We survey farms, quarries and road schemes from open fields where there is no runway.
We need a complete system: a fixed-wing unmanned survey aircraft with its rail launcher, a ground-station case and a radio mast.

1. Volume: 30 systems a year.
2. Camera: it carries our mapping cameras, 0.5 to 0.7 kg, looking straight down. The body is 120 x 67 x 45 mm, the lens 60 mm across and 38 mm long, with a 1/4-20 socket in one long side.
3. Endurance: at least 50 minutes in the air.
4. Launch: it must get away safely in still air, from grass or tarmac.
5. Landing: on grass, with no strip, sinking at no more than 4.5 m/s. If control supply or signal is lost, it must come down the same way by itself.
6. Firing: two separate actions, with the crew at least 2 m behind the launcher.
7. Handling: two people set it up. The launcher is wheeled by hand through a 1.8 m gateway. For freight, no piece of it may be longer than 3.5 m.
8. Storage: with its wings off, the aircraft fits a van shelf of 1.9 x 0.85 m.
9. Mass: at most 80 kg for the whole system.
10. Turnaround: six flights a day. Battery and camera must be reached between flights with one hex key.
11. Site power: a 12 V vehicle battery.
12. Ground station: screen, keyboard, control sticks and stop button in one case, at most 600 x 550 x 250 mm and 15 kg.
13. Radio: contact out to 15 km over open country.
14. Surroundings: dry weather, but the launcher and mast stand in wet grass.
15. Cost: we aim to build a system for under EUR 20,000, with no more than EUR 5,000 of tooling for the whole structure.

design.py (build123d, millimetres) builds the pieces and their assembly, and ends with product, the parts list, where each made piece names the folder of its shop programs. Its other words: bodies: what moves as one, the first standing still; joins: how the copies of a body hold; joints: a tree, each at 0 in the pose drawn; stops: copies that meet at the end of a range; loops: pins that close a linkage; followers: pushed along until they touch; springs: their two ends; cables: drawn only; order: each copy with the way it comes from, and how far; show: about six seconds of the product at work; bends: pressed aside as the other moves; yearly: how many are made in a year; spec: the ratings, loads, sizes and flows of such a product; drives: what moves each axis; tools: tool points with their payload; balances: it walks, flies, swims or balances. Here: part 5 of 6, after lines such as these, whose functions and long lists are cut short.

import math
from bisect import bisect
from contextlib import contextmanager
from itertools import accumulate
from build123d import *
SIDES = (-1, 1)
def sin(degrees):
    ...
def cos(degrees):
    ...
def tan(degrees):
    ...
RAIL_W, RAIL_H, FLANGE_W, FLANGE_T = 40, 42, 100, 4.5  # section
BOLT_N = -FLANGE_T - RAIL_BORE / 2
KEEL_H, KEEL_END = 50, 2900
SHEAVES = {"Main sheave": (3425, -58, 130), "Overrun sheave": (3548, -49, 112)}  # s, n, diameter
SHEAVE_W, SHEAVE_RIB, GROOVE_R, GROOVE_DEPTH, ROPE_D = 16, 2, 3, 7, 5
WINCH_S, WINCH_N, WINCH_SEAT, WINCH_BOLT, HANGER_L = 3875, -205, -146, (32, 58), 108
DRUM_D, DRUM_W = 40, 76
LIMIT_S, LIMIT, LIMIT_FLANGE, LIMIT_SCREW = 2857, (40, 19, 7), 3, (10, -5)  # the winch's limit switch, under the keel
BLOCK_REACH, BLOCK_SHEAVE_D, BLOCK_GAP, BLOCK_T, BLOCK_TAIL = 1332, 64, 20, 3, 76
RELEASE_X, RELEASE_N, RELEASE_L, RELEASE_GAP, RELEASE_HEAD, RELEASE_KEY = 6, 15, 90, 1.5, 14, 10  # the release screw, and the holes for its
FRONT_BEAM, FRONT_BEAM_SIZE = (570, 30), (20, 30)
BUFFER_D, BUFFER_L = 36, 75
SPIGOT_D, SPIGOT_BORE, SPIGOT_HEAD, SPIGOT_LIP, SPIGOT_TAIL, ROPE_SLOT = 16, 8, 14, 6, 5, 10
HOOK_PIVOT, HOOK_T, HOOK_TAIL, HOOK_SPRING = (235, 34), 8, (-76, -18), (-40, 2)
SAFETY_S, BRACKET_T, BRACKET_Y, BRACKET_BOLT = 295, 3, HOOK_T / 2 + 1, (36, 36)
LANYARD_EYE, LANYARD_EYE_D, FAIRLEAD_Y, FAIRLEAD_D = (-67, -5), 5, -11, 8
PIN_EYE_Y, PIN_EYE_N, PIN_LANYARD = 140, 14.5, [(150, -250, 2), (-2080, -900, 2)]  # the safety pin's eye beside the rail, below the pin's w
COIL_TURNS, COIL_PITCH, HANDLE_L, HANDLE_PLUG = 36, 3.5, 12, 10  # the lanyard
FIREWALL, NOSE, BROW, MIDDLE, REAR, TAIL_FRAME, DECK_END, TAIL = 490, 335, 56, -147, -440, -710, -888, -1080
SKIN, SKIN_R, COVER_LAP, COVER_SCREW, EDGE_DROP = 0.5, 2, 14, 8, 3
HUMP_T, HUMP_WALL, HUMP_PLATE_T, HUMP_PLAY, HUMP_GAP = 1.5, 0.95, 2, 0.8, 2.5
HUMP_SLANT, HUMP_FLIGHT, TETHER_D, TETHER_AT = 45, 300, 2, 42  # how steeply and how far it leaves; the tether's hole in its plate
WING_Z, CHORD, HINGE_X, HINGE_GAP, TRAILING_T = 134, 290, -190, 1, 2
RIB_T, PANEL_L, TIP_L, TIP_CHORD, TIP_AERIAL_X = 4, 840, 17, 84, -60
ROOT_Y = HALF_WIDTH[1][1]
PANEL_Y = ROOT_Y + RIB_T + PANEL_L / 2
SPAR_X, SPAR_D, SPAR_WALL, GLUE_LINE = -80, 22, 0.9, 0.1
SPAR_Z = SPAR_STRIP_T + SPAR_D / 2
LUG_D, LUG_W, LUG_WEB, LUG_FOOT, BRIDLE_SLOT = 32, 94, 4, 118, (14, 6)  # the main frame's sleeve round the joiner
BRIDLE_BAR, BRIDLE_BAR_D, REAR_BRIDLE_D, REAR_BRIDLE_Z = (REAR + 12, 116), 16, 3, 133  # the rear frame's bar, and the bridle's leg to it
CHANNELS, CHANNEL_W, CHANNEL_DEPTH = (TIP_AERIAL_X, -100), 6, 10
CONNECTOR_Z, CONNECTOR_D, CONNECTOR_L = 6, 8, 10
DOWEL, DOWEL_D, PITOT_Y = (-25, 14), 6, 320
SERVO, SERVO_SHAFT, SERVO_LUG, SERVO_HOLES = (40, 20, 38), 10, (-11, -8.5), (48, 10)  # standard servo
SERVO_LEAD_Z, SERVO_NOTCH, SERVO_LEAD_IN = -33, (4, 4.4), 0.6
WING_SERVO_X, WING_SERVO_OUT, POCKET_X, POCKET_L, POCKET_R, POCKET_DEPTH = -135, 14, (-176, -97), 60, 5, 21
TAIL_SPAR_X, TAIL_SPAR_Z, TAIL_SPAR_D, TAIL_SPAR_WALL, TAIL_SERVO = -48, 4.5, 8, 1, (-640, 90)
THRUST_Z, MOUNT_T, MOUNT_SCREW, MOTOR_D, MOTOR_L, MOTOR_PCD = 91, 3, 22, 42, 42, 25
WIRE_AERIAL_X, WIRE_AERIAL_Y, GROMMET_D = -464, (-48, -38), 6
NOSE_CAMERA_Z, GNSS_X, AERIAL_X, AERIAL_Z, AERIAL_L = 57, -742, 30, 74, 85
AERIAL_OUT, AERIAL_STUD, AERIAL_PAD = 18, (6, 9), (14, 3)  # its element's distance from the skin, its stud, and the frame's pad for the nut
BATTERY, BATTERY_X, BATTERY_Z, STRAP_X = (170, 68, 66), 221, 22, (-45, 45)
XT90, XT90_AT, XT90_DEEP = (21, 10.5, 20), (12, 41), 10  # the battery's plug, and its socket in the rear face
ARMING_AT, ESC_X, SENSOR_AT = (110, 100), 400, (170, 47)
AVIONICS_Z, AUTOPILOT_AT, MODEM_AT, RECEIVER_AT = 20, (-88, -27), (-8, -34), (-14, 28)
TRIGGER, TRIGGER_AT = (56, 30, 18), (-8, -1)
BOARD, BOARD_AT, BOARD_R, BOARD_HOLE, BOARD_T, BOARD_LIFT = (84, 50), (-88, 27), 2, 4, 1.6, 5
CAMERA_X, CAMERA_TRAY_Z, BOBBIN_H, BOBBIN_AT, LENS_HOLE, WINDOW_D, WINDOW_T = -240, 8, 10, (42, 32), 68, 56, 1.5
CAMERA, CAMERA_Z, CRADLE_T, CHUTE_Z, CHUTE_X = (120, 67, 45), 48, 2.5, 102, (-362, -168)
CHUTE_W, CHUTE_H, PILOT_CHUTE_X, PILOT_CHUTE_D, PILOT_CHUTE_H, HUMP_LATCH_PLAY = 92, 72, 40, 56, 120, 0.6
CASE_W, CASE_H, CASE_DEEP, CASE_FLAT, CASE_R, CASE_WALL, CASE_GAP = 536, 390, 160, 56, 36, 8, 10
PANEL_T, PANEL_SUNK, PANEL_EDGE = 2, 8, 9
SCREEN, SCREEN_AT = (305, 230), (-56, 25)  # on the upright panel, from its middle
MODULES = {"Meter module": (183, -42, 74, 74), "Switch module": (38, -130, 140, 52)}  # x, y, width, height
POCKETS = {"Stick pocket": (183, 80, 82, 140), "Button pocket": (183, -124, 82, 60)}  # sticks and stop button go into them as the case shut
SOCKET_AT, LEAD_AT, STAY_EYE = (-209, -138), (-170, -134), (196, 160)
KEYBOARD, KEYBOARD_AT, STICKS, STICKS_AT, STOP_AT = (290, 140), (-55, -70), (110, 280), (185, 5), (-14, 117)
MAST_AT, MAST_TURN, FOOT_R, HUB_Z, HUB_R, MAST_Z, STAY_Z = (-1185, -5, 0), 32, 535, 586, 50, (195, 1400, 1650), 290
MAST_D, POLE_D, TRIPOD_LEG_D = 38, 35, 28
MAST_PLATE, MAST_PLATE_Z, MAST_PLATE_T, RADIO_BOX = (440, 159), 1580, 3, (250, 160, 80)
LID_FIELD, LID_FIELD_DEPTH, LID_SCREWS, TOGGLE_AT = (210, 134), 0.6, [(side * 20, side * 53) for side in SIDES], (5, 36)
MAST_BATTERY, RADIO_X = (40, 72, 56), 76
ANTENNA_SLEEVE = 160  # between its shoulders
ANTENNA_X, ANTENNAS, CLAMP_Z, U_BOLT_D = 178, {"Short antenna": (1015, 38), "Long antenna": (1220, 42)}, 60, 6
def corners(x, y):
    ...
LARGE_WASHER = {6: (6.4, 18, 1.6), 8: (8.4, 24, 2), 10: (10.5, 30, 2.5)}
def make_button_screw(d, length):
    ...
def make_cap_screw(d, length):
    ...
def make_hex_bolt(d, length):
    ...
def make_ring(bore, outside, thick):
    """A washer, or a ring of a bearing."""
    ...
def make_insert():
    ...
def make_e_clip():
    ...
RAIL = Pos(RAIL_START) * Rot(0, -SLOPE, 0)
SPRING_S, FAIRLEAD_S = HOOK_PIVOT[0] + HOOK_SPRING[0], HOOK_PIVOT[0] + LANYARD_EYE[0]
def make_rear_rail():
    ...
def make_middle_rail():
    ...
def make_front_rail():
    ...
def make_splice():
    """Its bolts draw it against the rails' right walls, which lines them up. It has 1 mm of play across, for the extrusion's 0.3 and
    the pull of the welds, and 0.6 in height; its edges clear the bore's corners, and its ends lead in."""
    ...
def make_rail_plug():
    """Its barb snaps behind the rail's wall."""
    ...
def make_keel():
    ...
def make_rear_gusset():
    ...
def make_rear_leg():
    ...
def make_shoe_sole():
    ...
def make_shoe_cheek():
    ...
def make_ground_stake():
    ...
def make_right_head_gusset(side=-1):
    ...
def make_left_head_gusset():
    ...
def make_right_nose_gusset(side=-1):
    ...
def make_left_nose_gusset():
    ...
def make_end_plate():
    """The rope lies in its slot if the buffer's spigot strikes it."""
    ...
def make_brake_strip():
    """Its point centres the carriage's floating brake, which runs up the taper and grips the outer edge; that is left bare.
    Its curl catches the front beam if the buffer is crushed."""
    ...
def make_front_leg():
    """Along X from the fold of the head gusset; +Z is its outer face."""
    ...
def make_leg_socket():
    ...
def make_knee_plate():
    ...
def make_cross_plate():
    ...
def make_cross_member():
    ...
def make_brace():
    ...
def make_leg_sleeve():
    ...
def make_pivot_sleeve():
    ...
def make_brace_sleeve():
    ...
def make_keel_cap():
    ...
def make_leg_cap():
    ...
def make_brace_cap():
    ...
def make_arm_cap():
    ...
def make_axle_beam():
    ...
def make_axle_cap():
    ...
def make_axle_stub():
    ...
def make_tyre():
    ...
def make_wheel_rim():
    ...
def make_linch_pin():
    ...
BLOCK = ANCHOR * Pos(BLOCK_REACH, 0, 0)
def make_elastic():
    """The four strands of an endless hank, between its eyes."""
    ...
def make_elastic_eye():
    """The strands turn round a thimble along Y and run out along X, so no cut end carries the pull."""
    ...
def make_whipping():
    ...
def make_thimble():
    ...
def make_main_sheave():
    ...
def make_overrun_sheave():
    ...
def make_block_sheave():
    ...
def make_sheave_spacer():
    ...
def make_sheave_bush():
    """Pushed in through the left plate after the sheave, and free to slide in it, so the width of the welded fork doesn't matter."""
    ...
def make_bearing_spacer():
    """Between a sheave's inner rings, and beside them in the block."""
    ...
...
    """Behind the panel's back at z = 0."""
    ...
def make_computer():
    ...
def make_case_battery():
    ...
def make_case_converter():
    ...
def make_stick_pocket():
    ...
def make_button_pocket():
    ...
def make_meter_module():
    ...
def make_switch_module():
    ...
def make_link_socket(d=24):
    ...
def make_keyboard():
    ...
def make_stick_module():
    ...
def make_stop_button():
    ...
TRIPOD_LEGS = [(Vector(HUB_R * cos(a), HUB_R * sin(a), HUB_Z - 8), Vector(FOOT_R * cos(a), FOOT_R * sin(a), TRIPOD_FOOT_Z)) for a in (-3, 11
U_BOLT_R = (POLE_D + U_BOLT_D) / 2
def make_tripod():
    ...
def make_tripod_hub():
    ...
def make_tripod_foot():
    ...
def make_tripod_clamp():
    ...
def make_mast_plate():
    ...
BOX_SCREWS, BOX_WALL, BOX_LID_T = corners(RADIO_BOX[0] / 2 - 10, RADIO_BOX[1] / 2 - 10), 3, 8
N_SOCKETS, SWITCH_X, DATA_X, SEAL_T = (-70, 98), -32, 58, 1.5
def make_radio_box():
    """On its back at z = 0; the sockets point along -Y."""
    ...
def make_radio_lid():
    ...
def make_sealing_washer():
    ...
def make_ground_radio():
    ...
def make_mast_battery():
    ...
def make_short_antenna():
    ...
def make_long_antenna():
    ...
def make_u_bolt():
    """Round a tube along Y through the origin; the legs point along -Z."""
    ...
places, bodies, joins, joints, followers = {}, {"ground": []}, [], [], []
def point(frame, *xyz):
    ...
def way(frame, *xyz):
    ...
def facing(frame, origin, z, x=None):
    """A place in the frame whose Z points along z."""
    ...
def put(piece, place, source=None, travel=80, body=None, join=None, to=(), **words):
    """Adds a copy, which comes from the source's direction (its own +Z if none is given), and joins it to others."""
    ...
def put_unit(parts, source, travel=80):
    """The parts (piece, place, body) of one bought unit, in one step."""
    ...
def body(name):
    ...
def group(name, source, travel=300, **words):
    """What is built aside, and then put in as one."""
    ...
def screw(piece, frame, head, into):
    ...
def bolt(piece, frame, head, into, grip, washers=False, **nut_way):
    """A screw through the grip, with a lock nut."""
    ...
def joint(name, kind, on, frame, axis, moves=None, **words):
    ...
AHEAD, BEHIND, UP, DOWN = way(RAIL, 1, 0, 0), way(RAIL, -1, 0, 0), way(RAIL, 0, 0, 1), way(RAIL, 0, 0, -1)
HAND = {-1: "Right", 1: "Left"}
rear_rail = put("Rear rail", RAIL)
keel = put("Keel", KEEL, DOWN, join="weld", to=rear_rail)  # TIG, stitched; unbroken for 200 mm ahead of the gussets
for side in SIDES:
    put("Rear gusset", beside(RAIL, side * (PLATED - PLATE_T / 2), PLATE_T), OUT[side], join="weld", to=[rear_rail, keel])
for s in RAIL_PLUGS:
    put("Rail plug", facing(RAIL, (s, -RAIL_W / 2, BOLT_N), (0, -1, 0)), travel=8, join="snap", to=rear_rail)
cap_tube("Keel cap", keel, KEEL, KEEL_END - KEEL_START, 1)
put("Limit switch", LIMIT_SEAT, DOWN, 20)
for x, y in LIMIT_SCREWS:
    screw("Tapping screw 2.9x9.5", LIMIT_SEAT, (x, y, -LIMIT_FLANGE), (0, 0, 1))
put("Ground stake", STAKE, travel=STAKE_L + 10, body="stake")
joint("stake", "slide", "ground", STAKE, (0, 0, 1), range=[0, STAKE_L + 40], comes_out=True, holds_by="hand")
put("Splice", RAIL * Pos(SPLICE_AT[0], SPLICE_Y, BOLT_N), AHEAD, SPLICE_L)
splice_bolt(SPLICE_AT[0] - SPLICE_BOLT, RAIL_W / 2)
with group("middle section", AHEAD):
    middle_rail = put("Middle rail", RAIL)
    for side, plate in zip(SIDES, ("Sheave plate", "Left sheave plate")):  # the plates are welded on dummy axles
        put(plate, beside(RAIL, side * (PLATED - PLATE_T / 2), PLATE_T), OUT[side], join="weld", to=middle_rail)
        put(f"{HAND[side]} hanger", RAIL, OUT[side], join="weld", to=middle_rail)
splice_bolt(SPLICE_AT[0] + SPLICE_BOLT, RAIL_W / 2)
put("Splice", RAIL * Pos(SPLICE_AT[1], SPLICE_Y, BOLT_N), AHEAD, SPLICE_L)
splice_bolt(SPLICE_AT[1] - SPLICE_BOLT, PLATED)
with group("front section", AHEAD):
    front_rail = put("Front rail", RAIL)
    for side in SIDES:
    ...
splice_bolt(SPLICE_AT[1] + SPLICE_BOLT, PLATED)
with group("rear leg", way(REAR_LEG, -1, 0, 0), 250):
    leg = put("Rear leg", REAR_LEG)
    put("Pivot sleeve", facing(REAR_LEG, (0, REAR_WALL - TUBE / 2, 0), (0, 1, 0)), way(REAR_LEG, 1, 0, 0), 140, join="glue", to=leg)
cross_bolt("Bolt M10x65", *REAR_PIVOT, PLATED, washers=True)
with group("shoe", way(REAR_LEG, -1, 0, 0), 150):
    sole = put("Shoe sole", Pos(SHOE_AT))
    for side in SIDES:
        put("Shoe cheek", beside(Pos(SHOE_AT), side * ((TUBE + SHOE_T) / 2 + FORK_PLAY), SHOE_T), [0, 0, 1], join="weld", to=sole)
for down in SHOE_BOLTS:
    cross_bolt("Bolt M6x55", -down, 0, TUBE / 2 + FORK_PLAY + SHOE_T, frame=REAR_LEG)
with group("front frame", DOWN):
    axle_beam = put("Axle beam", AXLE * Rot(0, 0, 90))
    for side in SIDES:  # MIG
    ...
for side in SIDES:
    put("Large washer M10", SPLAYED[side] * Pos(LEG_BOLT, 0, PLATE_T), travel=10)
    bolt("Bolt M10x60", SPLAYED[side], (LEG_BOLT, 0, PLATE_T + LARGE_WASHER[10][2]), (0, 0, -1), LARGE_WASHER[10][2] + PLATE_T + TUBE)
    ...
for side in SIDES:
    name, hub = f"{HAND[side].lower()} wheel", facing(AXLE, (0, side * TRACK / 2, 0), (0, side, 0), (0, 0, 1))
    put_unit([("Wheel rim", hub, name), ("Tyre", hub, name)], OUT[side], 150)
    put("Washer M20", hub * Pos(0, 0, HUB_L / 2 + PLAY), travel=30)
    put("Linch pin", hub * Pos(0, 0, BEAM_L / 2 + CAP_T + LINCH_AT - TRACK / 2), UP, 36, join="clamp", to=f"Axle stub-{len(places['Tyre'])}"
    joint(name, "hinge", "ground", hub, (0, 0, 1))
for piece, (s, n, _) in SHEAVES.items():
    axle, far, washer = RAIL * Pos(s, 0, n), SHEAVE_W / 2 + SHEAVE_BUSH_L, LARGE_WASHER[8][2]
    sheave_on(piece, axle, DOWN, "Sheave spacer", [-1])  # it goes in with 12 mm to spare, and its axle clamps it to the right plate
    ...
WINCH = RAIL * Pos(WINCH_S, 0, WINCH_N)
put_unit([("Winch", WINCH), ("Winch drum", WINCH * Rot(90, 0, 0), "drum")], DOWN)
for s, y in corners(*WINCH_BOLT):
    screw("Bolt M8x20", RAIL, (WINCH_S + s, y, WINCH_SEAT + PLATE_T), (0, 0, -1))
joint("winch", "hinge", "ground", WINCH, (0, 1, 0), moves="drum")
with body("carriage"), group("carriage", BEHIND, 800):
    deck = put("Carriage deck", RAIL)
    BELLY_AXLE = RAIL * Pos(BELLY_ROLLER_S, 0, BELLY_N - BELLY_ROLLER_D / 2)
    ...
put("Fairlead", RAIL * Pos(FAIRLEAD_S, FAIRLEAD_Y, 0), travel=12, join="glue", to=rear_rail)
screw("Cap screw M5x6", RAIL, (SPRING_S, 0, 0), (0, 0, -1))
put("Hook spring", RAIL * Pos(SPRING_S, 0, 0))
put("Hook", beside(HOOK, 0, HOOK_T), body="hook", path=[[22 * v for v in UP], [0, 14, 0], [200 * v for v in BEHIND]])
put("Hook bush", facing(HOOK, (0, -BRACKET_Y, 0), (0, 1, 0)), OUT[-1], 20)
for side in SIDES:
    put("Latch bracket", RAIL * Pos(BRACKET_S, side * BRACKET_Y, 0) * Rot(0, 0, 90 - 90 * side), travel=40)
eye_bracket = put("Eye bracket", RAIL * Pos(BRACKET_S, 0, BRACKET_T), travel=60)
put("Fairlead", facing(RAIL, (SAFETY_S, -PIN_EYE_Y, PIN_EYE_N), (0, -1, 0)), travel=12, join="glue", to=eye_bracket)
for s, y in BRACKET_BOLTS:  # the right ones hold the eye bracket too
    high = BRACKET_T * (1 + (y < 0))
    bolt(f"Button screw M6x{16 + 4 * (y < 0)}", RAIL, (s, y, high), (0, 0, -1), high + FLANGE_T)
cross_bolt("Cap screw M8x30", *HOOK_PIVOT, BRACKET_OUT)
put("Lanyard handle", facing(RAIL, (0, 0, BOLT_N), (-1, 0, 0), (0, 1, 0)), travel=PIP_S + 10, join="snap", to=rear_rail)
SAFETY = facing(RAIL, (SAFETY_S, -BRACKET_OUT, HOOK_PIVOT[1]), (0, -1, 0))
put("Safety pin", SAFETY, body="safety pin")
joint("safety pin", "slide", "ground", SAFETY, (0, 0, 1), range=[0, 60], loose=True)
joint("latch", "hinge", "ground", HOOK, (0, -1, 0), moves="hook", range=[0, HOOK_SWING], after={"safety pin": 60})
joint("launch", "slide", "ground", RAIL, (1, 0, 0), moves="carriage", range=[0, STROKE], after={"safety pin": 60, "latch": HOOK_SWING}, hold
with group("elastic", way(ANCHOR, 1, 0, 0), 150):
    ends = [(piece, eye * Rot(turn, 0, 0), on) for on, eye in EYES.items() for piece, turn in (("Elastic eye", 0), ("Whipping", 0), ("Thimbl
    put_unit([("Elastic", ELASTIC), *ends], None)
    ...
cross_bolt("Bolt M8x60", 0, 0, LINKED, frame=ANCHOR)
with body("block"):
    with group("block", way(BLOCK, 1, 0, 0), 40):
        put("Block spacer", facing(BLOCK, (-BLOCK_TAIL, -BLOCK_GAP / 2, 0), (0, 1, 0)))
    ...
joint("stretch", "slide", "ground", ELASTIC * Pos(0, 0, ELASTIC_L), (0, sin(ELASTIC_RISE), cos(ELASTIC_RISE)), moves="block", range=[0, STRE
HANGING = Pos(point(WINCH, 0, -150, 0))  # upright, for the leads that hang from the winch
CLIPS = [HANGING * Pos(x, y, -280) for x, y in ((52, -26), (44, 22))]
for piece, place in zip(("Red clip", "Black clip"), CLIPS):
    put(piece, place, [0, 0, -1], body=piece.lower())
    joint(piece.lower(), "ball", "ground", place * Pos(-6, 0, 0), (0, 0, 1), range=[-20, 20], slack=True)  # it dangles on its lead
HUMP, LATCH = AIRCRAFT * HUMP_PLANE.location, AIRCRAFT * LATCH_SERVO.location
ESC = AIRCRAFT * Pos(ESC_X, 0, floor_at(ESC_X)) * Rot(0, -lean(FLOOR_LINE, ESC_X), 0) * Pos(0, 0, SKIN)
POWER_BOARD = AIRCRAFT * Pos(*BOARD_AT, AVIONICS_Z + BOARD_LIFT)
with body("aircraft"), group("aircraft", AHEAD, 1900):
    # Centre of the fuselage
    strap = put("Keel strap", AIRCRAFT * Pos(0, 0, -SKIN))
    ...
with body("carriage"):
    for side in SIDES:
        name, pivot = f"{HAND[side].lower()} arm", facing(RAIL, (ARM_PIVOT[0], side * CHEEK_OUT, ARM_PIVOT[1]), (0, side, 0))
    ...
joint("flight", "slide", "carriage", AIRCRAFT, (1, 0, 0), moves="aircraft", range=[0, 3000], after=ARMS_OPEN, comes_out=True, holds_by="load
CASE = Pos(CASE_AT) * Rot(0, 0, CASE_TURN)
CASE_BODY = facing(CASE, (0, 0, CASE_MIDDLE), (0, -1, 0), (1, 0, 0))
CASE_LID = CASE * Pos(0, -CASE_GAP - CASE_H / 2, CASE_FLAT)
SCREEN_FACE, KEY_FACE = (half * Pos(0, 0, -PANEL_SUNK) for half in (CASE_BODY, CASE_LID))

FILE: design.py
with group("ground case", [0, 0, 1]):
    put_unit([("Case body", CASE_BODY), ("Case lid", CASE_LID, "case lid")], None)
    for piece, (at, holes) in CASE_BOLTS.items():
        back = CASE_BODY * Pos(*at, -CASE_DEEP)
        put(piece, back * Pos(0, 0, CASE_BACK), travel=200)
        for x, y in holes:
            put("Sealing washer", facing(back, (x, y, 0), (0, 0, -1)), travel=20)
            bolt("Button screw M6x20", back, (x, y, -SEAL_T), (0, 0, 1), SEAL_T + CASE_BACK + CASE_FLANGE)
    with group("screen panel", way(SCREEN_FACE, 0, 0, 1), 150):
        front = put("Screen panel", SCREEN_FACE * Pos(0, 0, -PANEL_T))
        put("Panel grommet", SCREEN_FACE * Pos(*LEAD_AT, -PANEL_T), travel=8)
        put("Screen", SCREEN_FACE * Pos(*SCREEN_AT, -PANEL_T), way(SCREEN_FACE, 0, 0, -1))
        for x, y in SCREEN_SCREWS:
            screw("Button screw M3x6", SCREEN_FACE, (x, y, 0), (0, 0, -1))
        COMPUTER = SCREEN_FACE * Pos(*SCREEN_AT, -PANEL_T - 24) * Rot(0, 180, 0)
        put("Computer", COMPUTER)
        for x, y in corners(VESA / 2, VESA / 2):
            screw("Button screw M4x8", COMPUTER, (x, y, 3), (0, 0, -1))
        for piece, (x, y, *_) in {**MODULES, **POCKETS, "Link socket": SOCKET_AT}.items():
            put(piece, SCREEN_FACE * Pos(x, y, 0), join="glue", to=front)
    with body("case lid"), group("keyboard panel", [0, 0, 1], 100):
        front = put("Keyboard panel", KEY_FACE * Pos(0, 0, -PANEL_T))
        put("Panel grommet", KEY_FACE * Pos(*KEY_LEAD, -PANEL_T), travel=8)
        put("Keyboard", KEY_FACE * Pos(*KEYBOARD_AT, 0), join="glue", to=front)
        put("Stick module", KEY_FACE * Pos(*STICKS_AT, 0), join="glue", to=front)
        put("Stop button", KEY_FACE * Pos(*STICKS_AT, 3) * Pos(*STOP_AT, 0))
    for face, half in ((SCREEN_FACE, "ground"), (KEY_FACE, "case lid")):
        with body(half):
            for x, y in PANEL_SCREWS:
                screw("Tapping screw 2.9x9.5", face, (x, y, 0), (0, 0, -1))
joint("case lid", "hinge", "ground", CASE * Pos(0, -CASE_HINGE, CASE_FLAT - CASE_HINGE), (-1, 0, 0), range=[0, 90], holds_by="hand")

# Radio mast
MAST = Pos(MAST_AT)
MAST_HEAD = facing(MAST * Rot(0, 0, MAST_TURN), (0, -POLE_D / 2, MAST_PLATE_Z), (0, -1, 0), (1, 0, 0))


def u_bolts(x, z, flip, nut_z, seal=0.0):
    for y in (-CLAMP_Z, CLAMP_Z):
        put("U-bolt", MAST_HEAD * Pos(x, y, z) * Rot(0, flip, 0), travel=70)
        for side in SIDES:
            seat = MAST_HEAD * Pos(x + side * U_BOLT_R, y, nut_z) * Rot(0, 180 - flip, 0)
            if seal:
                put("Sealing washer", seat, travel=20)
            put("Lock nut M6", seat * Pos(0, 0, seal), travel=20)


with group("radio mast", [0, 0, 1]):
    feet = [("Tripod foot", facing(MAST, foot, top - foot)) for top, foot in TRIPOD_LEGS]
    put_unit([("Tripod", MAST), ("Tripod hub", MAST), ("Tripod clamp", MAST * Rot(0, 0, MAST_TURN)), *feet], None)
    put("Mast plate", MAST_HEAD)
    radio_box = put("Radio box", MAST_HEAD * Pos(0, 0, MAST_PLATE_T))
    u_bolts(0, -POLE_D / 2, 180, MAST_PLATE_T + BOX_WALL, SEAL_T)
    for side, piece in zip(SIDES, ANTENNAS):
        put("Ground radio", MAST_HEAD * Pos(side * RADIO_X, 0, MAST_PLATE_T + BOX_WALL), travel=100, join="glue", to=radio_box)  # heat-conducting tape
        put(piece, facing(MAST_HEAD, (side * ANTENNA_X, -ANTENNA_SLEEVE / 2, MAST_PLATE_T + POLE_D / 2), (0, 1, 0)), way(MAST_HEAD, 0, 0, 1))
        u_bolts(side * ANTENNA_X, MAST_PLATE_T + POLE_D / 2, 0, 0)
    pads = [put("Damper pad", MAST_HEAD * Pos(x, y, MAST_PLATE_T + BOX_WALL), travel=100, join="glue", to=radio_box) for x, y in corners(11, 26)]
    put("Mast battery", MAST_HEAD * Pos(0, 0, MAST_PLATE_T + BOX_WALL + 6), travel=100, join="glue", to=pads)
    put("Radio lid", MAST_HEAD * Pos(0, 0, MAST_PLATE_T + RADIO_BOX[2] - BOX_LID_T))
    for x, y in BOX_SCREWS:
        screw("Button screw M4x16", MAST_HEAD, (x, y, MAST_PLATE_T + RADIO_BOX[2]), (0, 0, -1))
    for x, y in LID_SCREWS:
        screw("Button screw M4x8", MAST_HEAD, (x, y, MAST_PLATE_T + RADIO_BOX[2] - LID_FIELD_DEPTH), (0, 0, -1))


def depth(name):
    """How many joints lie between a body and the ground."""
    return next((1 + depth(j["on"]) for j in joints if j["moves"] == name), 0)


# ---- Cables
# Aircraft
#   21.6 V, 45 A, and 64 A at the peak: battery (75 A), its plug and the arming plug (90 A; pulled, it cuts propeller and controls), current sensor,
#   speed controller (80 A), three phases to the motor; 12 AWG silicone wire
#   21.6 V, 3.2 A: the sensor's fused tap to the power board
#   6 V, 5 A, twice: the board's converters, one to the elevator and left aileron, one to the right aileron and the parachute trigger's charger. A servo takes
#   2.5 A at its peak, so one that stalls starves no other. Each has one three-core lead, with its signal from the autopilot; the wings' leads part at their roots
#   6 V, 3 A: the parachute trigger, from a cell of its own, to the hump's latch servo. The autopilot arms it at the launch and disarms it after the landing;
#   armed, it opens the latch on command, and by itself half a second after its supply or its signal is lost
#   5.2 V, 5 A: the sensor's own regulator, to the autopilot, in one six-core lead with the battery's voltage and current signals; 2.6 A are used
#   The autopilot feeds and reads the satellite receiver, pitot, modem, pilot's receiver and mapping camera; the nose camera goes to the modem
# Launcher
#   12 V, 30 A: a vehicle battery, by two clips, to the winch's breaker and contactor and on to its motor; the brake is mechanical.
#   The battery isn't part of the launcher
#   12 V, 0.2 A: the contactor's coil for winding in, through the limit switch, which opens at full stretch; a broken lead stops the winch too.
#   Should the switch stick, the cord's braid comes taut at 150%, and the steep rise of the pull trips the load cut-out
# Ground case
#   14.4 V (12 to 16.8 V), 5 A: battery, fused switches, meter and converter. The link socket also charges the battery
#   12 V, 8 A: the converter to the computer; from there the screen, the link socket's data, and by one fixed lead the keyboard and sticks with the stop button
# Radio mast
#   11.1 V, 1 A: a battery in the box feeds both radios through a fused switch; their data go to a socket, which also charges
#   the battery, and whose lead to the case isn't plugged in

cables = []


def cable(d, finish, frame, on, route, radius=None):
    """Straight runs between the route's corners, joined by bends."""
    route, radius = [Vector(point(frame, *p)) for p in route], radius or 3.2 * d
    ways = [(b - a).normalized() for a, b in zip(route, route[1:])]
    through = [(route[0], ways[0])]
    for corner, before, after in zip(route[1:], ways, ways[1:]):
        reach = radius * tan(before.get_angle(after) / 2)
        through += [(corner - before * reach, before), (corner + after * reach, after)]
    through.append((route[-1], ways[-1]))
    cables.append({"d": d, "finish": finish, "through": [[on, list(p), list(w)] for p, w in through]})


def carried(by, points):
    """Hands some points of the last cable to another body."""
    for entry in cables[-1]["through"][points]:
        entry[0] = by


def wire(d, colour, *route):
    cable(d, f"{colour} rubber", AIRCRAFT, "aircraft", route)


def seen_from(frame, other, *xyz):
    return point(frame.inverse() * other, *xyz)


def on_esc(x, y):
    return seen_from(AIRCRAFT, ESC, x, y, 5)

def from_board(plug, z):
    x, y, top = seen_from(AIRCRAFT, POWER_BOARD, *BOARD_PLUGS[plug], BOARD_T)
    return (x, y, top), (x, y, z)


def from_autopilot(socket, z):
    x, y = AUTOPILOT_AT[0] - 30 + 12 * socket, AUTOPILOT_AT[1] - 13.5
    return (x, y, AVIONICS_Z + 18), (x, y, z)


PACK_END, PACK_Z, SOCKET_Y, PLUG_Y = BATTERY_X - BATTERY[0] / 2 - XT90[2], BATTERY_Z + XT90_AT[1], ROOT_Y - CONNECTOR_L, ROOT_Y + RIB_T
PLUG_FACE, SENSOR_IN, SENSOR_OUT = ROOT_Y - 16, SENSOR_AT[0] - 22, SENSOR_AT[0] + 22
MODEM_TOP, RECEIVER_TOP, LEAD_Z, MOTOR_BACK = AVIONICS_Z + 13, AVIONICS_Z + 10, WING_Z + CONNECTOR_Z, FIREWALL + MOUNT_T
wire(4.5, "red", (PACK_END, XT90_AT[0] - 5, PACK_Z), (94, XT90_AT[0] - 5, PACK_Z), (106, 12, 100), (106, PLUG_FACE, 100))
wire(4.5, "red", (115, PLUG_FACE, 100), (115, 22, 100), (115, 43, 28), (SENSOR_IN, 43, 28))
wire(4.5, "black", (PACK_END, XT90_AT[0] + 5, PACK_Z), (90, XT90_AT[0] + 5, PACK_Z), (90, 51, 28), (SENSOR_IN, 51, 28))
wire(4.5, "red", (SENSOR_OUT, 43, 28), (315, 43, 28), (338, -4, 16), on_esc(-35, -4))
wire(4.5, "black", (SENSOR_OUT, 51, 28), (320, 51, 28), (346, 8, 16), on_esc(-35, 8))
for colour, y, z in (("red", -2.3, 76.7), ("yellow", 0, 80.6), ("blue", 2.3, 76.7)):
    wire(4.5, colour, on_esc(35, 4 * y), on_esc(52, 4 * y), (462 - z + 77, 1.5 * y, z), (484, y, z), (MOTOR_BACK, y, z))
wire(3.5, "red", (155, 46, BATTERY_Z + 12), (155, 46, 50), (-20, 46, 50), *from_board("supply", 50)[::-1])
wire(4, "grey", (164, 46, BATTERY_Z + 12), (164, 46, 58), (10, 46, 58), *from_autopilot(2, 58)[::-1])
wire(4, "grey", *from_board("autopilot", 58), (-74, -24, 58), (-74, -24, AVIONICS_Z + 22))
wire(3, "orange", *from_board("elevator", 62), (-135, 44, 62), (-440, 44, 62), (-560, 36, 62), (-600, 36, 90), (TAIL_SERVO[0] + SERVO_SHAFT, 36, 90))
TRIGGER_IN, TRIGGER_OUT = ((TRIGGER_AT[0] + side * 18, TRIGGER_AT[1] + 6) for side in SIDES)
TRIGGER_TOP = AVIONICS_Z + TRIGGER[2]
wire(3, "orange", *from_board("hump latch", 78), (*TRIGGER_IN, 78), (*TRIGGER_IN, TRIGGER_TOP))
wire(3, "orange", (*TRIGGER_OUT, TRIGGER_TOP), (*TRIGGER_OUT, 80), *(seen_from(AIRCRAFT, LATCH, x, 0, z) for x, z in ((28, -60), (28, SERVO_LEAD_Z), (SERVO_SHAFT, SERVO_LEAD_Z))))
wire(2.5, "orange", *from_board("throttle", 68), (40, -44, 68), (318, -44, 68), (345, -13, 24), on_esc(-35, -13))
for side in SIDES:
    bay = side * (PANEL_Y - 18)
    wire(3, "orange", *from_board(f"{HAND[side].lower()} aileron", 105), (CHANNELS[1], side * 34, LEAD_Z), (CHANNELS[1], side * SOCKET_Y, LEAD_Z))
    wire(3, "orange", (CHANNELS[1], side * PLUG_Y, LEAD_Z), (CHANNELS[1], bay, LEAD_Z), (WING_SERVO_X + SERVO_SHAFT, bay, LEAD_Z))
TIP_Y = -PANEL_Y - PANEL_L / 2 - RIB_T - 4
wire(1.4, "black", (-14, 22, RECEIVER_TOP), (-14, 22, 108), (TIP_AERIAL_X, -40, LEAD_Z), (TIP_AERIAL_X, -SOCKET_Y, LEAD_Z))
wire(1.4, "black", (TIP_AERIAL_X, -PLUG_Y, LEAD_Z), (TIP_AERIAL_X, TIP_Y, LEAD_Z), (TIP_AERIAL_X, TIP_Y, WING_Z + 30))
wire(3, "black", *from_autopilot(0, 86), (-170, -46, 86), (-440, -44, 86), (-690, -10, 100), (GNSS_X, 0, 100), (GNSS_X, 0, top_at(GNSS_X) + SKIN))
wire(3, "black", *from_autopilot(1, 56), (-150, -20, 66), (CAMERA_X + CAMERA[0] / 2, -20, 66))
wire(2, "black", *from_autopilot(3, 104), (TIP_AERIAL_X, 20, LEAD_Z), (TIP_AERIAL_X, SOCKET_Y, LEAD_Z))
wire(2, "black", (TIP_AERIAL_X, PLUG_Y, LEAD_Z + 1), (TIP_AERIAL_X, PITOT_Y, LEAD_Z + 1), (TIP_AERIAL_X, PITOT_Y, WING_Z))
wire(2.5, "black", *from_autopilot(4, 60), (-28, 28, 60), (-28, 28, RECEIVER_TOP))
wire(2.5, "black", *from_autopilot(5, 52), (-28, -40, 52), (-28, -40, MODEM_TOP))
wire(2, "yellow", (FIREWALL - 19, -7, NOSE_CAMERA_Z), (440, -22, 62), (335, -44, 76), (60, -44, 76), (5, -22, 58), (5, -22, MODEM_TOP))
wire(2, "black", (16, -34, MODEM_TOP), (16, -34, 50), (AERIAL_X, -26, AERIAL_Z), (AERIAL_X, AERIAL_STUD[1] - ROOT_Y, AERIAL_Z))
# The modem's wire aerials are screened coaxial cable all the way down the metal side. Only their ends, which hang free under the belly,
# are stripped to radiate: a quarter wave each, 82 mm at 868 MHz and 31 mm at 2.4 GHz, with the skin as ground plane
for y, x, tail in zip(WIRE_AERIAL_Y, (-490, -452), ([(-470, -63, -12), (-436, -62, -78)], [(-456, -64, 0), (-455, -63, -45)])):
    wire(2.5, "black", (-18, y + 4, MODEM_TOP), (-18, y + 4, 95), (-420, y + 4, 95), (WIRE_AERIAL_X, y, 95), (WIRE_AERIAL_X, y, 145), ((WIRE_AERIAL_X + x) / 2, -66, 145), (x, -64, 60), *tail)
TETHER_END, PACK_TOP = seen_from(AIRCRAFT, HUMP, TETHER_AT, 0, -HUMP_PLATE_T), CHUTE_Z + CHUTE_H + TETHER_D
CROWN_X = sum(CHUTE_X) / 2 + PILOT_CHUTE_X - PILOT_CHUTE_D / 2
FLAKES = [(x, y, PACK_TOP) for k in range(5) for y in [26 - 13 * k] for x in (CHUTE_X[0] + 24, CROWN_X - 12)[::(-1) ** k]]
cable(TETHER_D, "white fabric", AIRCRAFT, "aircraft",  # the hump's tether, 550 mm, lies flaked on the pack and ends at the pilot chute's crown
      [TETHER_END, (TETHER_END[0] - 1, 0, 152), (CHUTE_X[0] + 4, 22, PACK_TOP), *FLAKES, (CROWN_X - 8, -6, PACK_TOP + 26), (CROWN_X, 0, PACK_TOP + 30)], 6)
carried("hump", slice(2))
LIMIT_N = -RAIL_H - KEEL_H - LIMIT[2] / 2
cable(3, "black rubber", RAIL, "ground", [  # the limit switch's lead is taped along the rail's left side, and unplugs at the winch
    (LIMIT_S + LIMIT[0] / 2, 5, LIMIT_N), (LIMIT_S + 32, 5, LIMIT_N), (LIMIT_S + 32, 26, LIMIT_N), (LIMIT_S + 32, 22, BOLT_N),
    (WINCH_S - 85, 22, BOLT_N), (WINCH_S - 85, 55, WINCH_N + 30), (WINCH_S - 46, 55, WINCH_N + 30)])


def pitch_radius(d):
    return d / 2 - GROOVE_DEPTH + GROOVE_R


def on_wheel(on, frame, r, angles, turn):
    """Points of a rope round a wheel whose axis is Y; turn is 1 where the angles rise."""
    return [[on, point(frame, r * cos(a), 0, r * sin(a)), way(frame, -turn * sin(a), 0, turn * cos(a))] for a in angles]


cables.append({"d": 4, "finish": "white fabric", "through": [  # the front leg of the parachute's bridle passes over the middle frame, and its spliced eye lies round the joiner's sleeve
    ["aircraft", point(AIRCRAFT, CHUTE_X[1], 0, 158), AHEAD],
    *on_wheel("aircraft", AIRCRAFT * Pos(SPAR_X, 0, WING_Z + SPAR_Z), LUG_D / 2 + 2.2, range(90, -226, -45), -1)]})
cables.append({"d": REAR_BRIDLE_D, "finish": "white fabric", "through": [  # its rear leg runs back under the hump's plate, and its eye is hitched tight round the rear frame's bar
    *(["aircraft", point(AIRCRAFT, x, 0, REAR_BRIDLE_Z), BEHIND] for x in (CHUTE_X[0], BRIDLE_BAR[0] + BRIDLE_BAR_D / 2)),
    *on_wheel("aircraft", AIRCRAFT * Pos(BRIDLE_BAR[0], 0, BRIDLE_BAR[1]), (BRIDLE_BAR_D + REAR_BRIDLE_D) / 2 + 0.2, range(135, 406, 45), 1)]})
MAIN_S, MAIN_N, MAIN_D = SHEAVES["Main sheave"]
# The rope is a polyester double braid, 7 kN, whose stretch softens the snatch as the carriage passes the sheaves; no low-stretch fibre may replace it
cables.append({"d": ROPE_D, "finish": "#3f8fc4 fabric", "through": [  # from a knot behind the buffer's spigot, round the main sheave and the block's, to the drum
    *(["carriage", point(FRONT, x, 0, 0), AHEAD] for x in (-FRONT_BEAM_SIZE[0] / 2 - SPIGOT_TAIL, FRONT_BEAM_SIZE[0] / 2 + BUFFER_L + 5)),
    *on_wheel("ground", RAIL * Pos(MAIN_S, 0, MAIN_N), pitch_radius(MAIN_D) + 1, [90], -1),
    *on_wheel("ground", RAIL * Pos(MAIN_S, 0, MAIN_N), pitch_radius(MAIN_D), [45, 0, -45, -87], -1),
    *on_wheel("block", BLOCK, pitch_radius(BLOCK_SHEAVE_D), [94, 135, 180, 225, 273], 1),
    *on_wheel("ground", WINCH, (DRUM_D + ROPE_D) / 2 + 0.2, [92, 45, 0], -1)]})
EYE_N = HOOK_PIVOT[1] + LANYARD_EYE[1]
cable(3, "grey fabric", RAIL, "ground", [(FAIRLEAD_S, HOOK_T / 2, EYE_N), (FAIRLEAD_S, FAIRLEAD_Y, EYE_N), (FAIRLEAD_S, FAIRLEAD_Y, BOLT_N)])
carried("hook", slice(3))
COIL_R, COIL_LEAD = -FAIRLEAD_Y, COIL_PITCH / math.tau
cables[-1]["through"] += [
    *(["ground", point(RAIL, FAIRLEAD_S - COIL_LEAD * math.radians(a), -COIL_R * cos(a), BOLT_N - COIL_R * sin(a)), way(RAIL, -COIL_LEAD, COIL_R * sin(a), -COIL_R * cos(a))]
      for a in range(90, 360 * COIL_TURNS + 1, 90)),
    *(["ground", point(RAIL, s, 0, BOLT_N), BEHIND] for s in (HANDLE_PLUG + 2, HANDLE_PLUG - 3))]
# The safety pin's own lanyard runs through its eye and back over the grass to the crew; for wheeling it is coiled up
cable(3, "red fabric", Pos(0, 0, 0), "ground", [point(SAFETY, 0, 0, 21), *(point(RAIL, SAFETY_S, -y, PIN_EYE_N) for y in (PIN_EYE_Y - 16, PIN_EYE_Y + 12)), *PIN_LANYARD])
carried("safety pin", slice(1))
for colour, k, clip, loop in (("red", 1, CLIPS[0], [(64, -26, -70), (64, -22, -200), (10, -14, -200), (-12, -14, -245)]),
                              ("black", -1, CLIPS[1], [(-30, -26, -100), (48, 6, -185), (52, 6, -375), (122, 8, -365), (116, 22, -250)])):
    stud = seen_from(HANGING, WINCH, 18 * k, -154, -66)
    cable(6, f"{colour} rubber", HANGING, "ground", [stud, (stud[0], -26, stud[2]), *loop, *(seen_from(HANGING, clip, -6, 0, z) for z in (26, -19))], 19)
    carried(f"{colour} clip", slice(-1, None))
    cable(6, f"{colour} rubber", WINCH, "ground", [(46 * k, -150, 0), (72 * k, -150, 0), (72 * k, -130, -64), (35 * k + 1, -130, -64)], 19)

for start, (x, y), z in (((-140, -5.5), SOCKET_AT, -20), ((-100, 55.5), (-100, 100), -26)):
    cable(4, "black rubber", SCREEN_FACE, "ground", [(*start, -52), (x, y, -52), (x, y, z)])
BACK_Z = PANEL_SUNK + CASE_BACK - CASE_DEEP  # the inside of the back, from the panel's face
cable(5, "red rubber", SCREEN_FACE, "ground", [(0, -130, BACK_Z + 70), (0, -130, -24)])
cable(4, "red rubber", SCREEN_FACE, "ground", [(90, -122, -24), (90, -122, -52), (*MODULES["Meter module"][:2], -52), (*MODULES["Meter module"][:2], -24)])
cable(5, "red rubber", SCREEN_FACE, "ground", [(-12, -120, -24), (-12, -120, -56), (-125, -50, -56), (-125, -50, BACK_Z + 16), (-125, 23, BACK_Z + 16)])
cable(5, "red rubber", SCREEN_FACE, "ground", [(-140, 97, BACK_Z + 16), (-140, 130, BACK_Z + 16), (-70, 130, -60), (-70, 55.5, -60)])
cable(4, "red rubber", SCREEN_FACE, "ground", [(-90, -130, -90), (SOCKET_AT[0] + 4, SOCKET_AT[1] - 6, -90), (SOCKET_AT[0] + 4, SOCKET_AT[1] - 6, -20)])
cable(5, "black rubber", CASE, "ground", [*(seen_from(CASE, SCREEN_FACE, *p) for p in ((-120, -5.5, -52), (*LEAD_AT, -52), (*LEAD_AT, 40))), (-105, -50, 104),
                                          *(seen_from(CASE, KEY_FACE, KEY_LEAD[0], y, z) for y, z in ((KEY_LEAD[1], 24), (KEY_LEAD[1], -20), (KEYBOARD_AT[1] + KEYBOARD[1] / 2 - 8, -20)))])
carried("case lid", slice(7, None))
cable(4, "black rubber", KEY_FACE, "case lid", [(KEYBOARD_AT[0] + KEYBOARD[0] / 2 - 8, -70, -14), (STICKS_AT[0] - STICKS[0] / 2 + 8, -70, -14)])
cable(3, "#6b7354 fabric", CASE, "ground", [seen_from(CASE, SCREEN_FACE, *STAY_EYE, -2), seen_from(CASE, SCREEN_FACE, *STAY_EYE, 22), (170, -70, 120), seen_from(CASE, KEY_FACE, *KEY_STAY, 20), seen_from(CASE, KEY_FACE, *KEY_STAY, -2)])  # the lid's stay
carried("case lid", slice(5, None))
BOX_FLOOR = -RADIO_BOX[1] / 2
for side, x, low in zip(SIDES, N_SOCKETS, (-178, -158)):
    cable(8, "black rubber", MAST_HEAD, "ground", [(side * ANTENNA_X, BOX_FLOOR - 26, MAST_PLATE_T + POLE_D / 2), (side * ANTENNA_X, low, MAST_PLATE_T + POLE_D / 2),
                                                   (x, low, MAST_PLATE_T + 40), (x, BOX_FLOOR - 24, MAST_PLATE_T + 40)], 38)
    cable(3, "black rubber", MAST_HEAD, "ground", [(side * 80, -48, 22), (x, BOX_FLOOR + BOX_WALL, MAST_PLATE_T + 40)])
    cable(4, "grey rubber", MAST_HEAD, "ground", [(side * 54, -48, 24), (DATA_X, BOX_FLOOR + BOX_WALL, MAST_PLATE_T + 40 + 3 * side)])
    cable(2.5, "black rubber", MAST_HEAD, "ground", [(side * x, -8, 20) for x in (MAST_BATTERY[0] / 2, RADIO_X - 30)])
    cable(2.5, "red rubber", MAST_HEAD, "ground", [(SWITCH_X + 6 * side, BOX_FLOOR + BOX_WALL, MAST_PLATE_T + 32), (side * 64, -48, 16)])
for x, end, d in ((-8, SWITCH_X, 2.5), (8, DATA_X - 6, 3.5)):  # from the battery to the switch, and to the socket
    cable(d, "red rubber", MAST_HEAD, "ground", [(x, -MAST_BATTERY[1] / 2, 54), (end, BOX_FLOOR + BOX_WALL, MAST_PLATE_T + 46)])


def copies(piece, shape):
    return [place * shape for place in places[piece]]


if __name__ == "__main__":
    assembly = Compound(children=[
        *copies("Rear rail", make_rear_rail()),  # Rear rail
        *copies("Keel", make_keel()),  # Keel
        *copies("Rear gusset", make_rear_gusset()),  # Rear gusset
        *copies("Keel cap", make_keel_cap()),  # Keel cap
        *copies("Rail plug", make_rail_plug()),  # Rail plug
        *copies("Limit switch", make_limit_switch()),  # Limit switch
        *copies("Splice", make_splice()),  # Splice
        *copies("Middle rail", make_middle_rail()),  # Middle rail
        *copies("Sheave plate", make_sheave_plate()),  # Sheave plate
        *copies("Left sheave plate", make_left_sheave_plate()),  # Left sheave plate
        *copies("Right hanger", make_right_hanger()),  # Right hanger
        *copies("Left hanger", make_left_hanger()),  # Left hanger
        *copies("Front rail", make_front_rail()),  # Front rail
        *copies("Right head gusset", make_right_head_gusset()),  # Right head gusset
        *copies("Right nose gusset", make_right_nose_gusset()),  # Right nose gusset
        *copies("Left head gusset", make_left_head_gusset()),  # Left head gusset
        *copies("Left nose gusset", make_left_nose_gusset()),  # Left nose gusset
        *copies("End plate", make_end_plate()),  # End plate
        *copies("Brake strip", make_brake_strip()),  # Brake strip
        *copies("Rear leg", make_rear_leg()),  # Rear leg
        *copies("Pivot sleeve", make_pivot_sleeve()),  # Pivot sleeve
        *copies("Leg sleeve", make_leg_sleeve()),  # Leg sleeve
        *copies("Shoe sole", make_shoe_sole()),  # Shoe sole
        *copies("Shoe cheek", make_shoe_cheek()),  # Shoe cheek
        *copies("Axle beam", make_axle_beam()),  # Axle beam
        *copies("Axle cap", make_axle_cap()),  # Axle cap
        *copies("Axle stub", make_axle_stub()),  # Axle stub
        *copies("Leg socket", make_leg_socket()),  # Leg socket
        *copies("Front leg", make_front_leg()),  # Front leg
        *copies("Leg cap", make_leg_cap()),  # Leg cap
        *copies("Cross member", make_cross_member()),  # Cross member
        *copies("Cross plate", make_cross_plate()),  # Cross plate
        *copies("Knee plate", make_knee_plate()),  # Knee plate
        *copies("Brace", make_brace()),  # Brace
        *copies("Brace sleeve", make_brace_sleeve()),  # Brace sleeve
        *copies("Brace cap", make_brace_cap()),  # Brace cap
        *copies("Wheel rim", make_wheel_rim()),  # Wheel rim
        *copies("Tyre", make_tyre()),  # Tyre
        *copies("Linch pin", make_linch_pin()),  # Linch pin
        *copies("Ground stake", make_ground_stake()),  # Ground stake
        *copies("Main sheave", make_main_sheave()),  # Main sheave
        *copies("Bearing spacer", make_bearing_spacer()),  # Bearing spacer
        *copies("Sheave spacer", make_sheave_spacer()),  # Sheave spacer
        *copies("Sheave bush", make_sheave_bush()),  # Sheave bush
        *copies("Overrun sheave", make_overrun_sheave()),  # Overrun sheave
        *copies("Winch", make_winch()),  # Winch
        *copies("Winch drum", make_winch_drum()),  # Winch drum
        *copies("Carriage deck", make_carriage_deck()),  # Carriage deck
        *copies("Belly arm", make_belly_arm()),  # Belly arm
        *copies("Arm cap", make_arm_cap()),  # Arm cap
        *copies("Prop bar", make_prop_bar()),  # Prop bar
        *copies("Upright", make_upright()),  # Upright
        *copies("Cheek", make_cheek()),  # Cheek
        *copies("Carriage stay", make_carriage_stay()),  # Carriage stay
        *copies("Brake spring", make_brake_spring()),  # Brake spring
        *copies("Brake lining", make_brake_lining()),  # Brake lining
        *copies("Brake jaw", make_brake_jaw()),  # Brake jaw
        *copies("Brake bar", make_brake_bar()),  # Brake bar
        *copies("Brake sleeve", make_brake_sleeve()),  # Brake sleeve
        *copies("Release screw", make_cap_screw(8, RELEASE_L)),  # Release screw
        *copies("Latch bar", make_latch_bar()),  # Latch bar
        *copies("Bar spacer", make_bar_spacer()),  # Bar spacer
        *copies("Stop bar", make_stop_bar()),  # Stop bar
        *copies("Front beam", make_front_beam()),  # Front beam
        *copies("Stop sleeve", make_stop_sleeve()),  # Stop sleeve
        *copies("Buffer spigot", make_buffer_spigot()),  # Buffer spigot
        *copies("Buffer", make_buffer()),  # Buffer
        *copies("E-clip 12", make_e_clip()),  # E-clip 12
        *copies("Belly sleeve", make_belly_sleeve()),  # Belly sleeve
        *copies("Belly hub", make_belly_hub()),  # Belly hub
        *copies("Belly tyre", make_belly_tyre()),  # Belly tyre
        *copies("Roller standoff", make_roller_standoff()),  # Roller standoff
        *copies("Carriage roller", make_carriage_roller()),  # Carriage roller
        *copies("Fairlead", make_fairlead()),  # Fairlead
        *copies("Hook spring", make_hook_spring()),  # Hook spring
        *copies("Hook", make_hook()),  # Hook
        *copies("Hook bush", make_hook_bush()),  # Hook bush
        *copies("Latch bracket", make_latch_bracket()),  # Latch bracket
        *copies("Eye bracket", make_eye_bracket()),  # Eye bracket
        *copies("Lanyard handle", make_lanyard_handle()),  # Lanyard handle
        *copies("Safety pin", make_safety_pin()),  # Safety pin
        *copies("Elastic", make_elastic()),  # Elastic
        *copies("Elastic eye", make_elastic_eye()),  # Elastic eye
        *copies("Whipping", make_whipping()),  # Whipping
        *copies("Thimble", make_thimble()),  # Thimble
        *copies("Link", make_link()),  # Link
        *copies("Block spacer", make_block_spacer()),  # Block spacer
        *copies("Link spacer", make_link_spacer()),  # Link spacer
        *copies("Block cheek", make_block_cheek()),  # Block cheek
        *copies("Block magnet", make_block_magnet()),  # Block magnet
        *copies("Block sheave", make_block_sheave()),  # Block sheave
        *copies("Red clip", make_battery_clip()),  # Red clip
        *copies("Black clip", make_battery_clip()),  # Black clip
        *copies("Keel strap", make_keel_strap()),  # Keel strap
        *copies("Right centre skin", make_right_centre_skin()),  # Right centre skin
        *copies("Left centre skin", make_left_centre_skin()),  # Left centre skin
        *copies("Camera window", make_camera_window()),  # Camera window
        *copies("Camera tray", make_camera_tray()),  # Camera tray
        *copies("Insert", make_insert()),  # Insert
        *copies("Bobbin", make_bobbin()),  # Bobbin
        *copies("Camera cradle", make_camera_cradle()),  # Camera cradle
        *copies("Mapping camera", make_mapping_camera()),  # Mapping camera
        *copies("Camera screw", make_camera_screw()),  # Camera screw
        *copies("Avionics tray", make_avionics_tray()),  # Avionics tray
        *copies("Power board", make_power_board()),  # Power board
        *copies("Damper pad", make_damper_pad()),  # Damper pad
        *copies("Autopilot", make_autopilot()),  # Autopilot
        *copies("Modem", make_modem()),  # Modem
        *copies("Receiver", make_receiver()),  # Receiver
        *copies("Parachute trigger", make_parachute_trigger()),  # Parachute trigger
        *copies("Battery tray", make_battery_tray()),  # Battery tray
        *copies("Current sensor", make_current_sensor()),  # Current sensor
        *copies("Battery", make_battery()),  # Battery
        *copies("Battery strap", make_battery_strap()),  # Battery strap
        *copies("Battery plug", make_battery_plug()),  # Battery plug

        *copies("Main frame", make_main_frame()),  # Main frame
        *copies("Middle frame", make_middle_frame()),  # Middle frame
        *copies("Parachute tray", make_parachute_tray()),  # Parachute tray
        *copies("Nose frame", make_nose_frame()),  # Nose frame
        *copies("Rear frame", make_rear_frame()),  # Rear frame
        *copies("Aerial socket", make_root_socket()),  # Aerial socket
        *copies("Root socket", make_root_socket()),  # Root socket
        *copies("Launch peg", make_launch_peg()),  # Launch peg
        *copies("Peg collar", make_peg_collar()),  # Peg collar
        *copies("Incidence dowel", make_incidence_dowel()),  # Incidence dowel
        *copies("Belly skid", make_belly_skid()),  # Belly skid
        *copies("Chin skid", make_chin_skid()),  # Chin skid
        *copies("Arming plug", make_arming_plug()),  # Arming plug
        *copies("Side aerial", make_side_aerial()),  # Side aerial
        *copies("Right cowl", make_right_cowl()),  # Right cowl
        *copies("Left cowl", make_left_cowl()),  # Left cowl
        *copies("Speed controller", make_speed_controller()),  # Speed controller
        *copies("Firewall", make_firewall()),  # Firewall
        *copies("Nose camera", make_nose_camera()),  # Nose camera
        *copies("Motor mount", make_motor_mount()),  # Motor mount
        *copies("Motor stator", make_motor_stator()),  # Motor stator
        *copies("Motor rotor", make_motor_rotor()),  # Motor rotor
        *copies("Tail cone", make_tail_cone()),  # Tail cone
        *copies("Tail frame", make_tail_frame()),  # Tail frame
        *copies("Servo", make_servo()),  # Servo
        *copies("Servo arm", make_servo_arm()),  # Servo arm
        *copies("Tailplane", make_tailplane()),  # Tailplane
        *copies("Tail spar", make_tail_spar()),  # Tail spar
        *copies("Tail saddle", make_tail_saddle()),  # Tail saddle
        *copies("Fixed leaf", make_fixed_leaf()),  # Fixed leaf
        *copies("Moving leaf", make_moving_leaf()),  # Moving leaf
        *copies("Elevator", make_elevator()),  # Elevator
        *copies("Horn", make_horn()),  # Horn
        *copies("Fin bracket", make_fin_bracket()),  # Fin bracket
        *copies("Fin", make_fin()),  # Fin
        *copies("Elevator rod", make_elevator_rod()),  # Elevator rod
        *copies("Rod keeper", make_rod_keeper()),  # Rod keeper
        *copies("Nose top", make_nose_top()),  # Nose top
        *copies("Battery lid", make_battery_lid()),  # Battery lid
        *copies("Tail deck", make_tail_deck()),  # Tail deck
        *copies("Grommet", make_grommet()),  # Grommet
        *copies("GNSS receiver", make_gnss_receiver()),  # GNSS receiver
        *copies("Camera hatch", make_camera_hatch()),  # Camera hatch
        *copies("Avionics hatch", make_avionics_hatch()),  # Avionics hatch
        *copies("Parachute", make_parachute()),  # Parachute
        *copies("Hump plate", make_hump_plate()),  # Hump plate
        *copies("Hump hook", make_hump_hook()),  # Hump hook
        *copies("Hump", make_hump()),  # Hump
        *copies("Yoke", make_yoke()),  # Yoke
        *copies("Blade", make_blade()),  # Blade
        *copies("Spinner", make_spinner()),  # Spinner
        *copies("Wing joiner", make_wing_joiner()),  # Wing joiner
        *copies("Joiner plug", make_joiner_plug()),  # Joiner plug
        *copies("Wing panel", make_wing_panel()),  # Wing panel
        *copies("Wing spar", make_wing_spar()),  # Wing spar
        *copies("Spar strip", make_spar_strip()),  # Spar strip
        *copies("Root rib", make_root_rib()),  # Root rib
        *copies("Aerial plug", make_root_plug()),  # Aerial plug
        *copies("Root plug", make_root_plug()),  # Root plug
        *copies("Tip rib", make_tip_rib()),  # Tip rib
        *copies("Right tip cap", make_right_tip_cap()),  # Right tip cap
        *copies("Tip aerial", make_tip_aerial()),  # Tip aerial
        *copies("Servo mount", make_servo_mount()),  # Servo mount
        *copies("Mount plug", make_mount_plug()),  # Mount plug
        *copies("Aileron", make_aileron()),  # Aileron
        *copies("Aileron rod", make_aileron_rod()),  # Aileron rod
        *copies("Left tip cap", make_left_tip_cap()),  # Left tip cap
        *copies("Pitot", make_pitot()),  # Pitot
        *copies("Arm bush", make_arm_bush()),  # Arm bush
        *copies("Lock arm", make_lock_arm()),  # Lock arm
        *copies("Large washer", make_ring(*LARGE_WASHER[6])),  # Large washer
        *copies("Large washer M8", make_ring(*LARGE_WASHER[8])),  # Large washer M8
        *copies("Large washer M10", make_ring(*LARGE_WASHER[10])),  # Large washer M10
        *copies("Arm catch", make_arm_catch()),  # Arm catch
        *copies("Plunger", make_plunger()),  # Plunger
        *copies("Plunger ball", make_plunger_ball()),  # Plunger ball
        *copies("Case body", make_case_body()),  # Case body
        *copies("Case lid", make_case_lid()),  # Case lid
        *copies("Case battery", make_case_battery()),  # Case battery
        *copies("Case converter", make_case_converter()),  # Case converter
        *copies("Screen panel", make_screen_panel()),  # Screen panel
        *copies("Screen", make_screen()),  # Screen
        *copies("Computer", make_computer()),  # Computer
        *copies("Meter module", make_meter_module()),  # Meter module
        *copies("Switch module", make_switch_module()),  # Switch module
        *copies("Stick pocket", make_stick_pocket()),  # Stick pocket
        *copies("Button pocket", make_button_pocket()),  # Button pocket
        *copies("Link socket", make_link_socket()),  # Link socket
        *copies("Keyboard panel", make_keyboard_panel()),  # Keyboard panel
        *copies("Panel grommet", make_panel_grommet()),  # Panel grommet
        *copies("Keyboard", make_keyboard()),  # Keyboard
        *copies("Stick module", make_stick_module()),  # Stick module
        *copies("Stop button", make_stop_button()),  # Stop button
        *copies("Tripod", make_tripod()),  # Tripod
        *copies("Tripod hub", make_tripod_hub()),  # Tripod hub
        *copies("Tripod clamp", make_tripod_clamp()),  # Tripod clamp
        *copies("Tripod foot", make_tripod_foot()),  # Tripod foot
        *copies("Mast plate", make_mast_plate()),  # Mast plate
        *copies("Radio box", make_radio_box()),  # Radio box
        *copies("U-bolt", make_u_bolt()),  # U-bolt
        *copies("Sealing washer", make_sealing_washer()),  # Sealing washer
        *copies("Ground radio", make_ground_radio()),  # Ground radio
        *copies("Short antenna", make_short_antenna()),  # Short antenna
        *copies("Long antenna", make_long_antenna()),  # Long antenna
        *copies("Mast battery", make_mast_battery()),  # Mast battery
        *copies("Radio lid", make_radio_lid()),  # Radio lid
        *copies("Bolt M10x60", make_hex_bolt(10, 60)),  # Bolt M10x60
        *copies("Bolt M10x65", make_hex_bolt(10, 65)),  # Bolt M10x65
        *copies("Bolt M6x55", make_hex_bolt(6, 55)),  # Bolt M6x55
        *copies("Bolt M8x20", make_hex_bolt(8, 20)),  # Bolt M8x20
        *copies("Bolt M8x25", make_hex_bolt(8, 25)),  # Bolt M8x25
        *copies("Bolt M8x45", make_hex_bolt(8, 45)),  # Bolt M8x45
        *copies("Bolt M8x60", make_hex_bolt(8, 60)),  # Bolt M8x60
        *copies("Button screw M3x6", make_button_screw(3, 6)),  # Button screw M3x6
        *copies("Button screw M4x12", make_button_screw(4, 12)),  # Button screw M4x12
        *copies("Button screw M4x16", make_button_screw(4, 16)),  # Button screw M4x16
        *copies("Button screw M4x40", make_button_screw(4, 40)),  # Button screw M4x40
        *copies("Button screw M4x8", make_button_screw(4, 8)),  # Button screw M4x8
        *copies("Button screw M5x16", make_button_screw(5, 16)),  # Button screw M5x16
        *copies("Button screw M5x50", make_button_screw(5, 50)),  # Button screw M5x50
        *copies("Button screw M6x12", make_button_screw(6, 12)),  # Button screw M6x12
        *copies("Button screw M6x16", make_button_screw(6, 16)),  # Button screw M6x16
        *copies("Button screw M6x20", make_button_screw(6, 20)),  # Button screw M6x20
        *copies("Button screw M6x25", make_button_screw(6, 25)),  # Button screw M6x25
        *copies("Button screw M6x35", make_button_screw(6, 35)),  # Button screw M6x35
        *copies("Button screw M8x35", make_button_screw(8, 35)),  # Button screw M8x35
        *copies("Cap screw M3x12", make_cap_screw(3, 12)),  # Cap screw M3x12
        *copies("Cap screw M3x25", make_cap_screw(3, 25)),  # Cap screw M3x25
        *copies("Cap screw M3x8", make_cap_screw(3, 8)),  # Cap screw M3x8
        *copies("Cap screw M5x6", make_cap_screw(5, 6)),  # Cap screw M5x6
        *copies("Cap screw M6x130", make_cap_screw(6, 130)),  # Cap screw M6x130
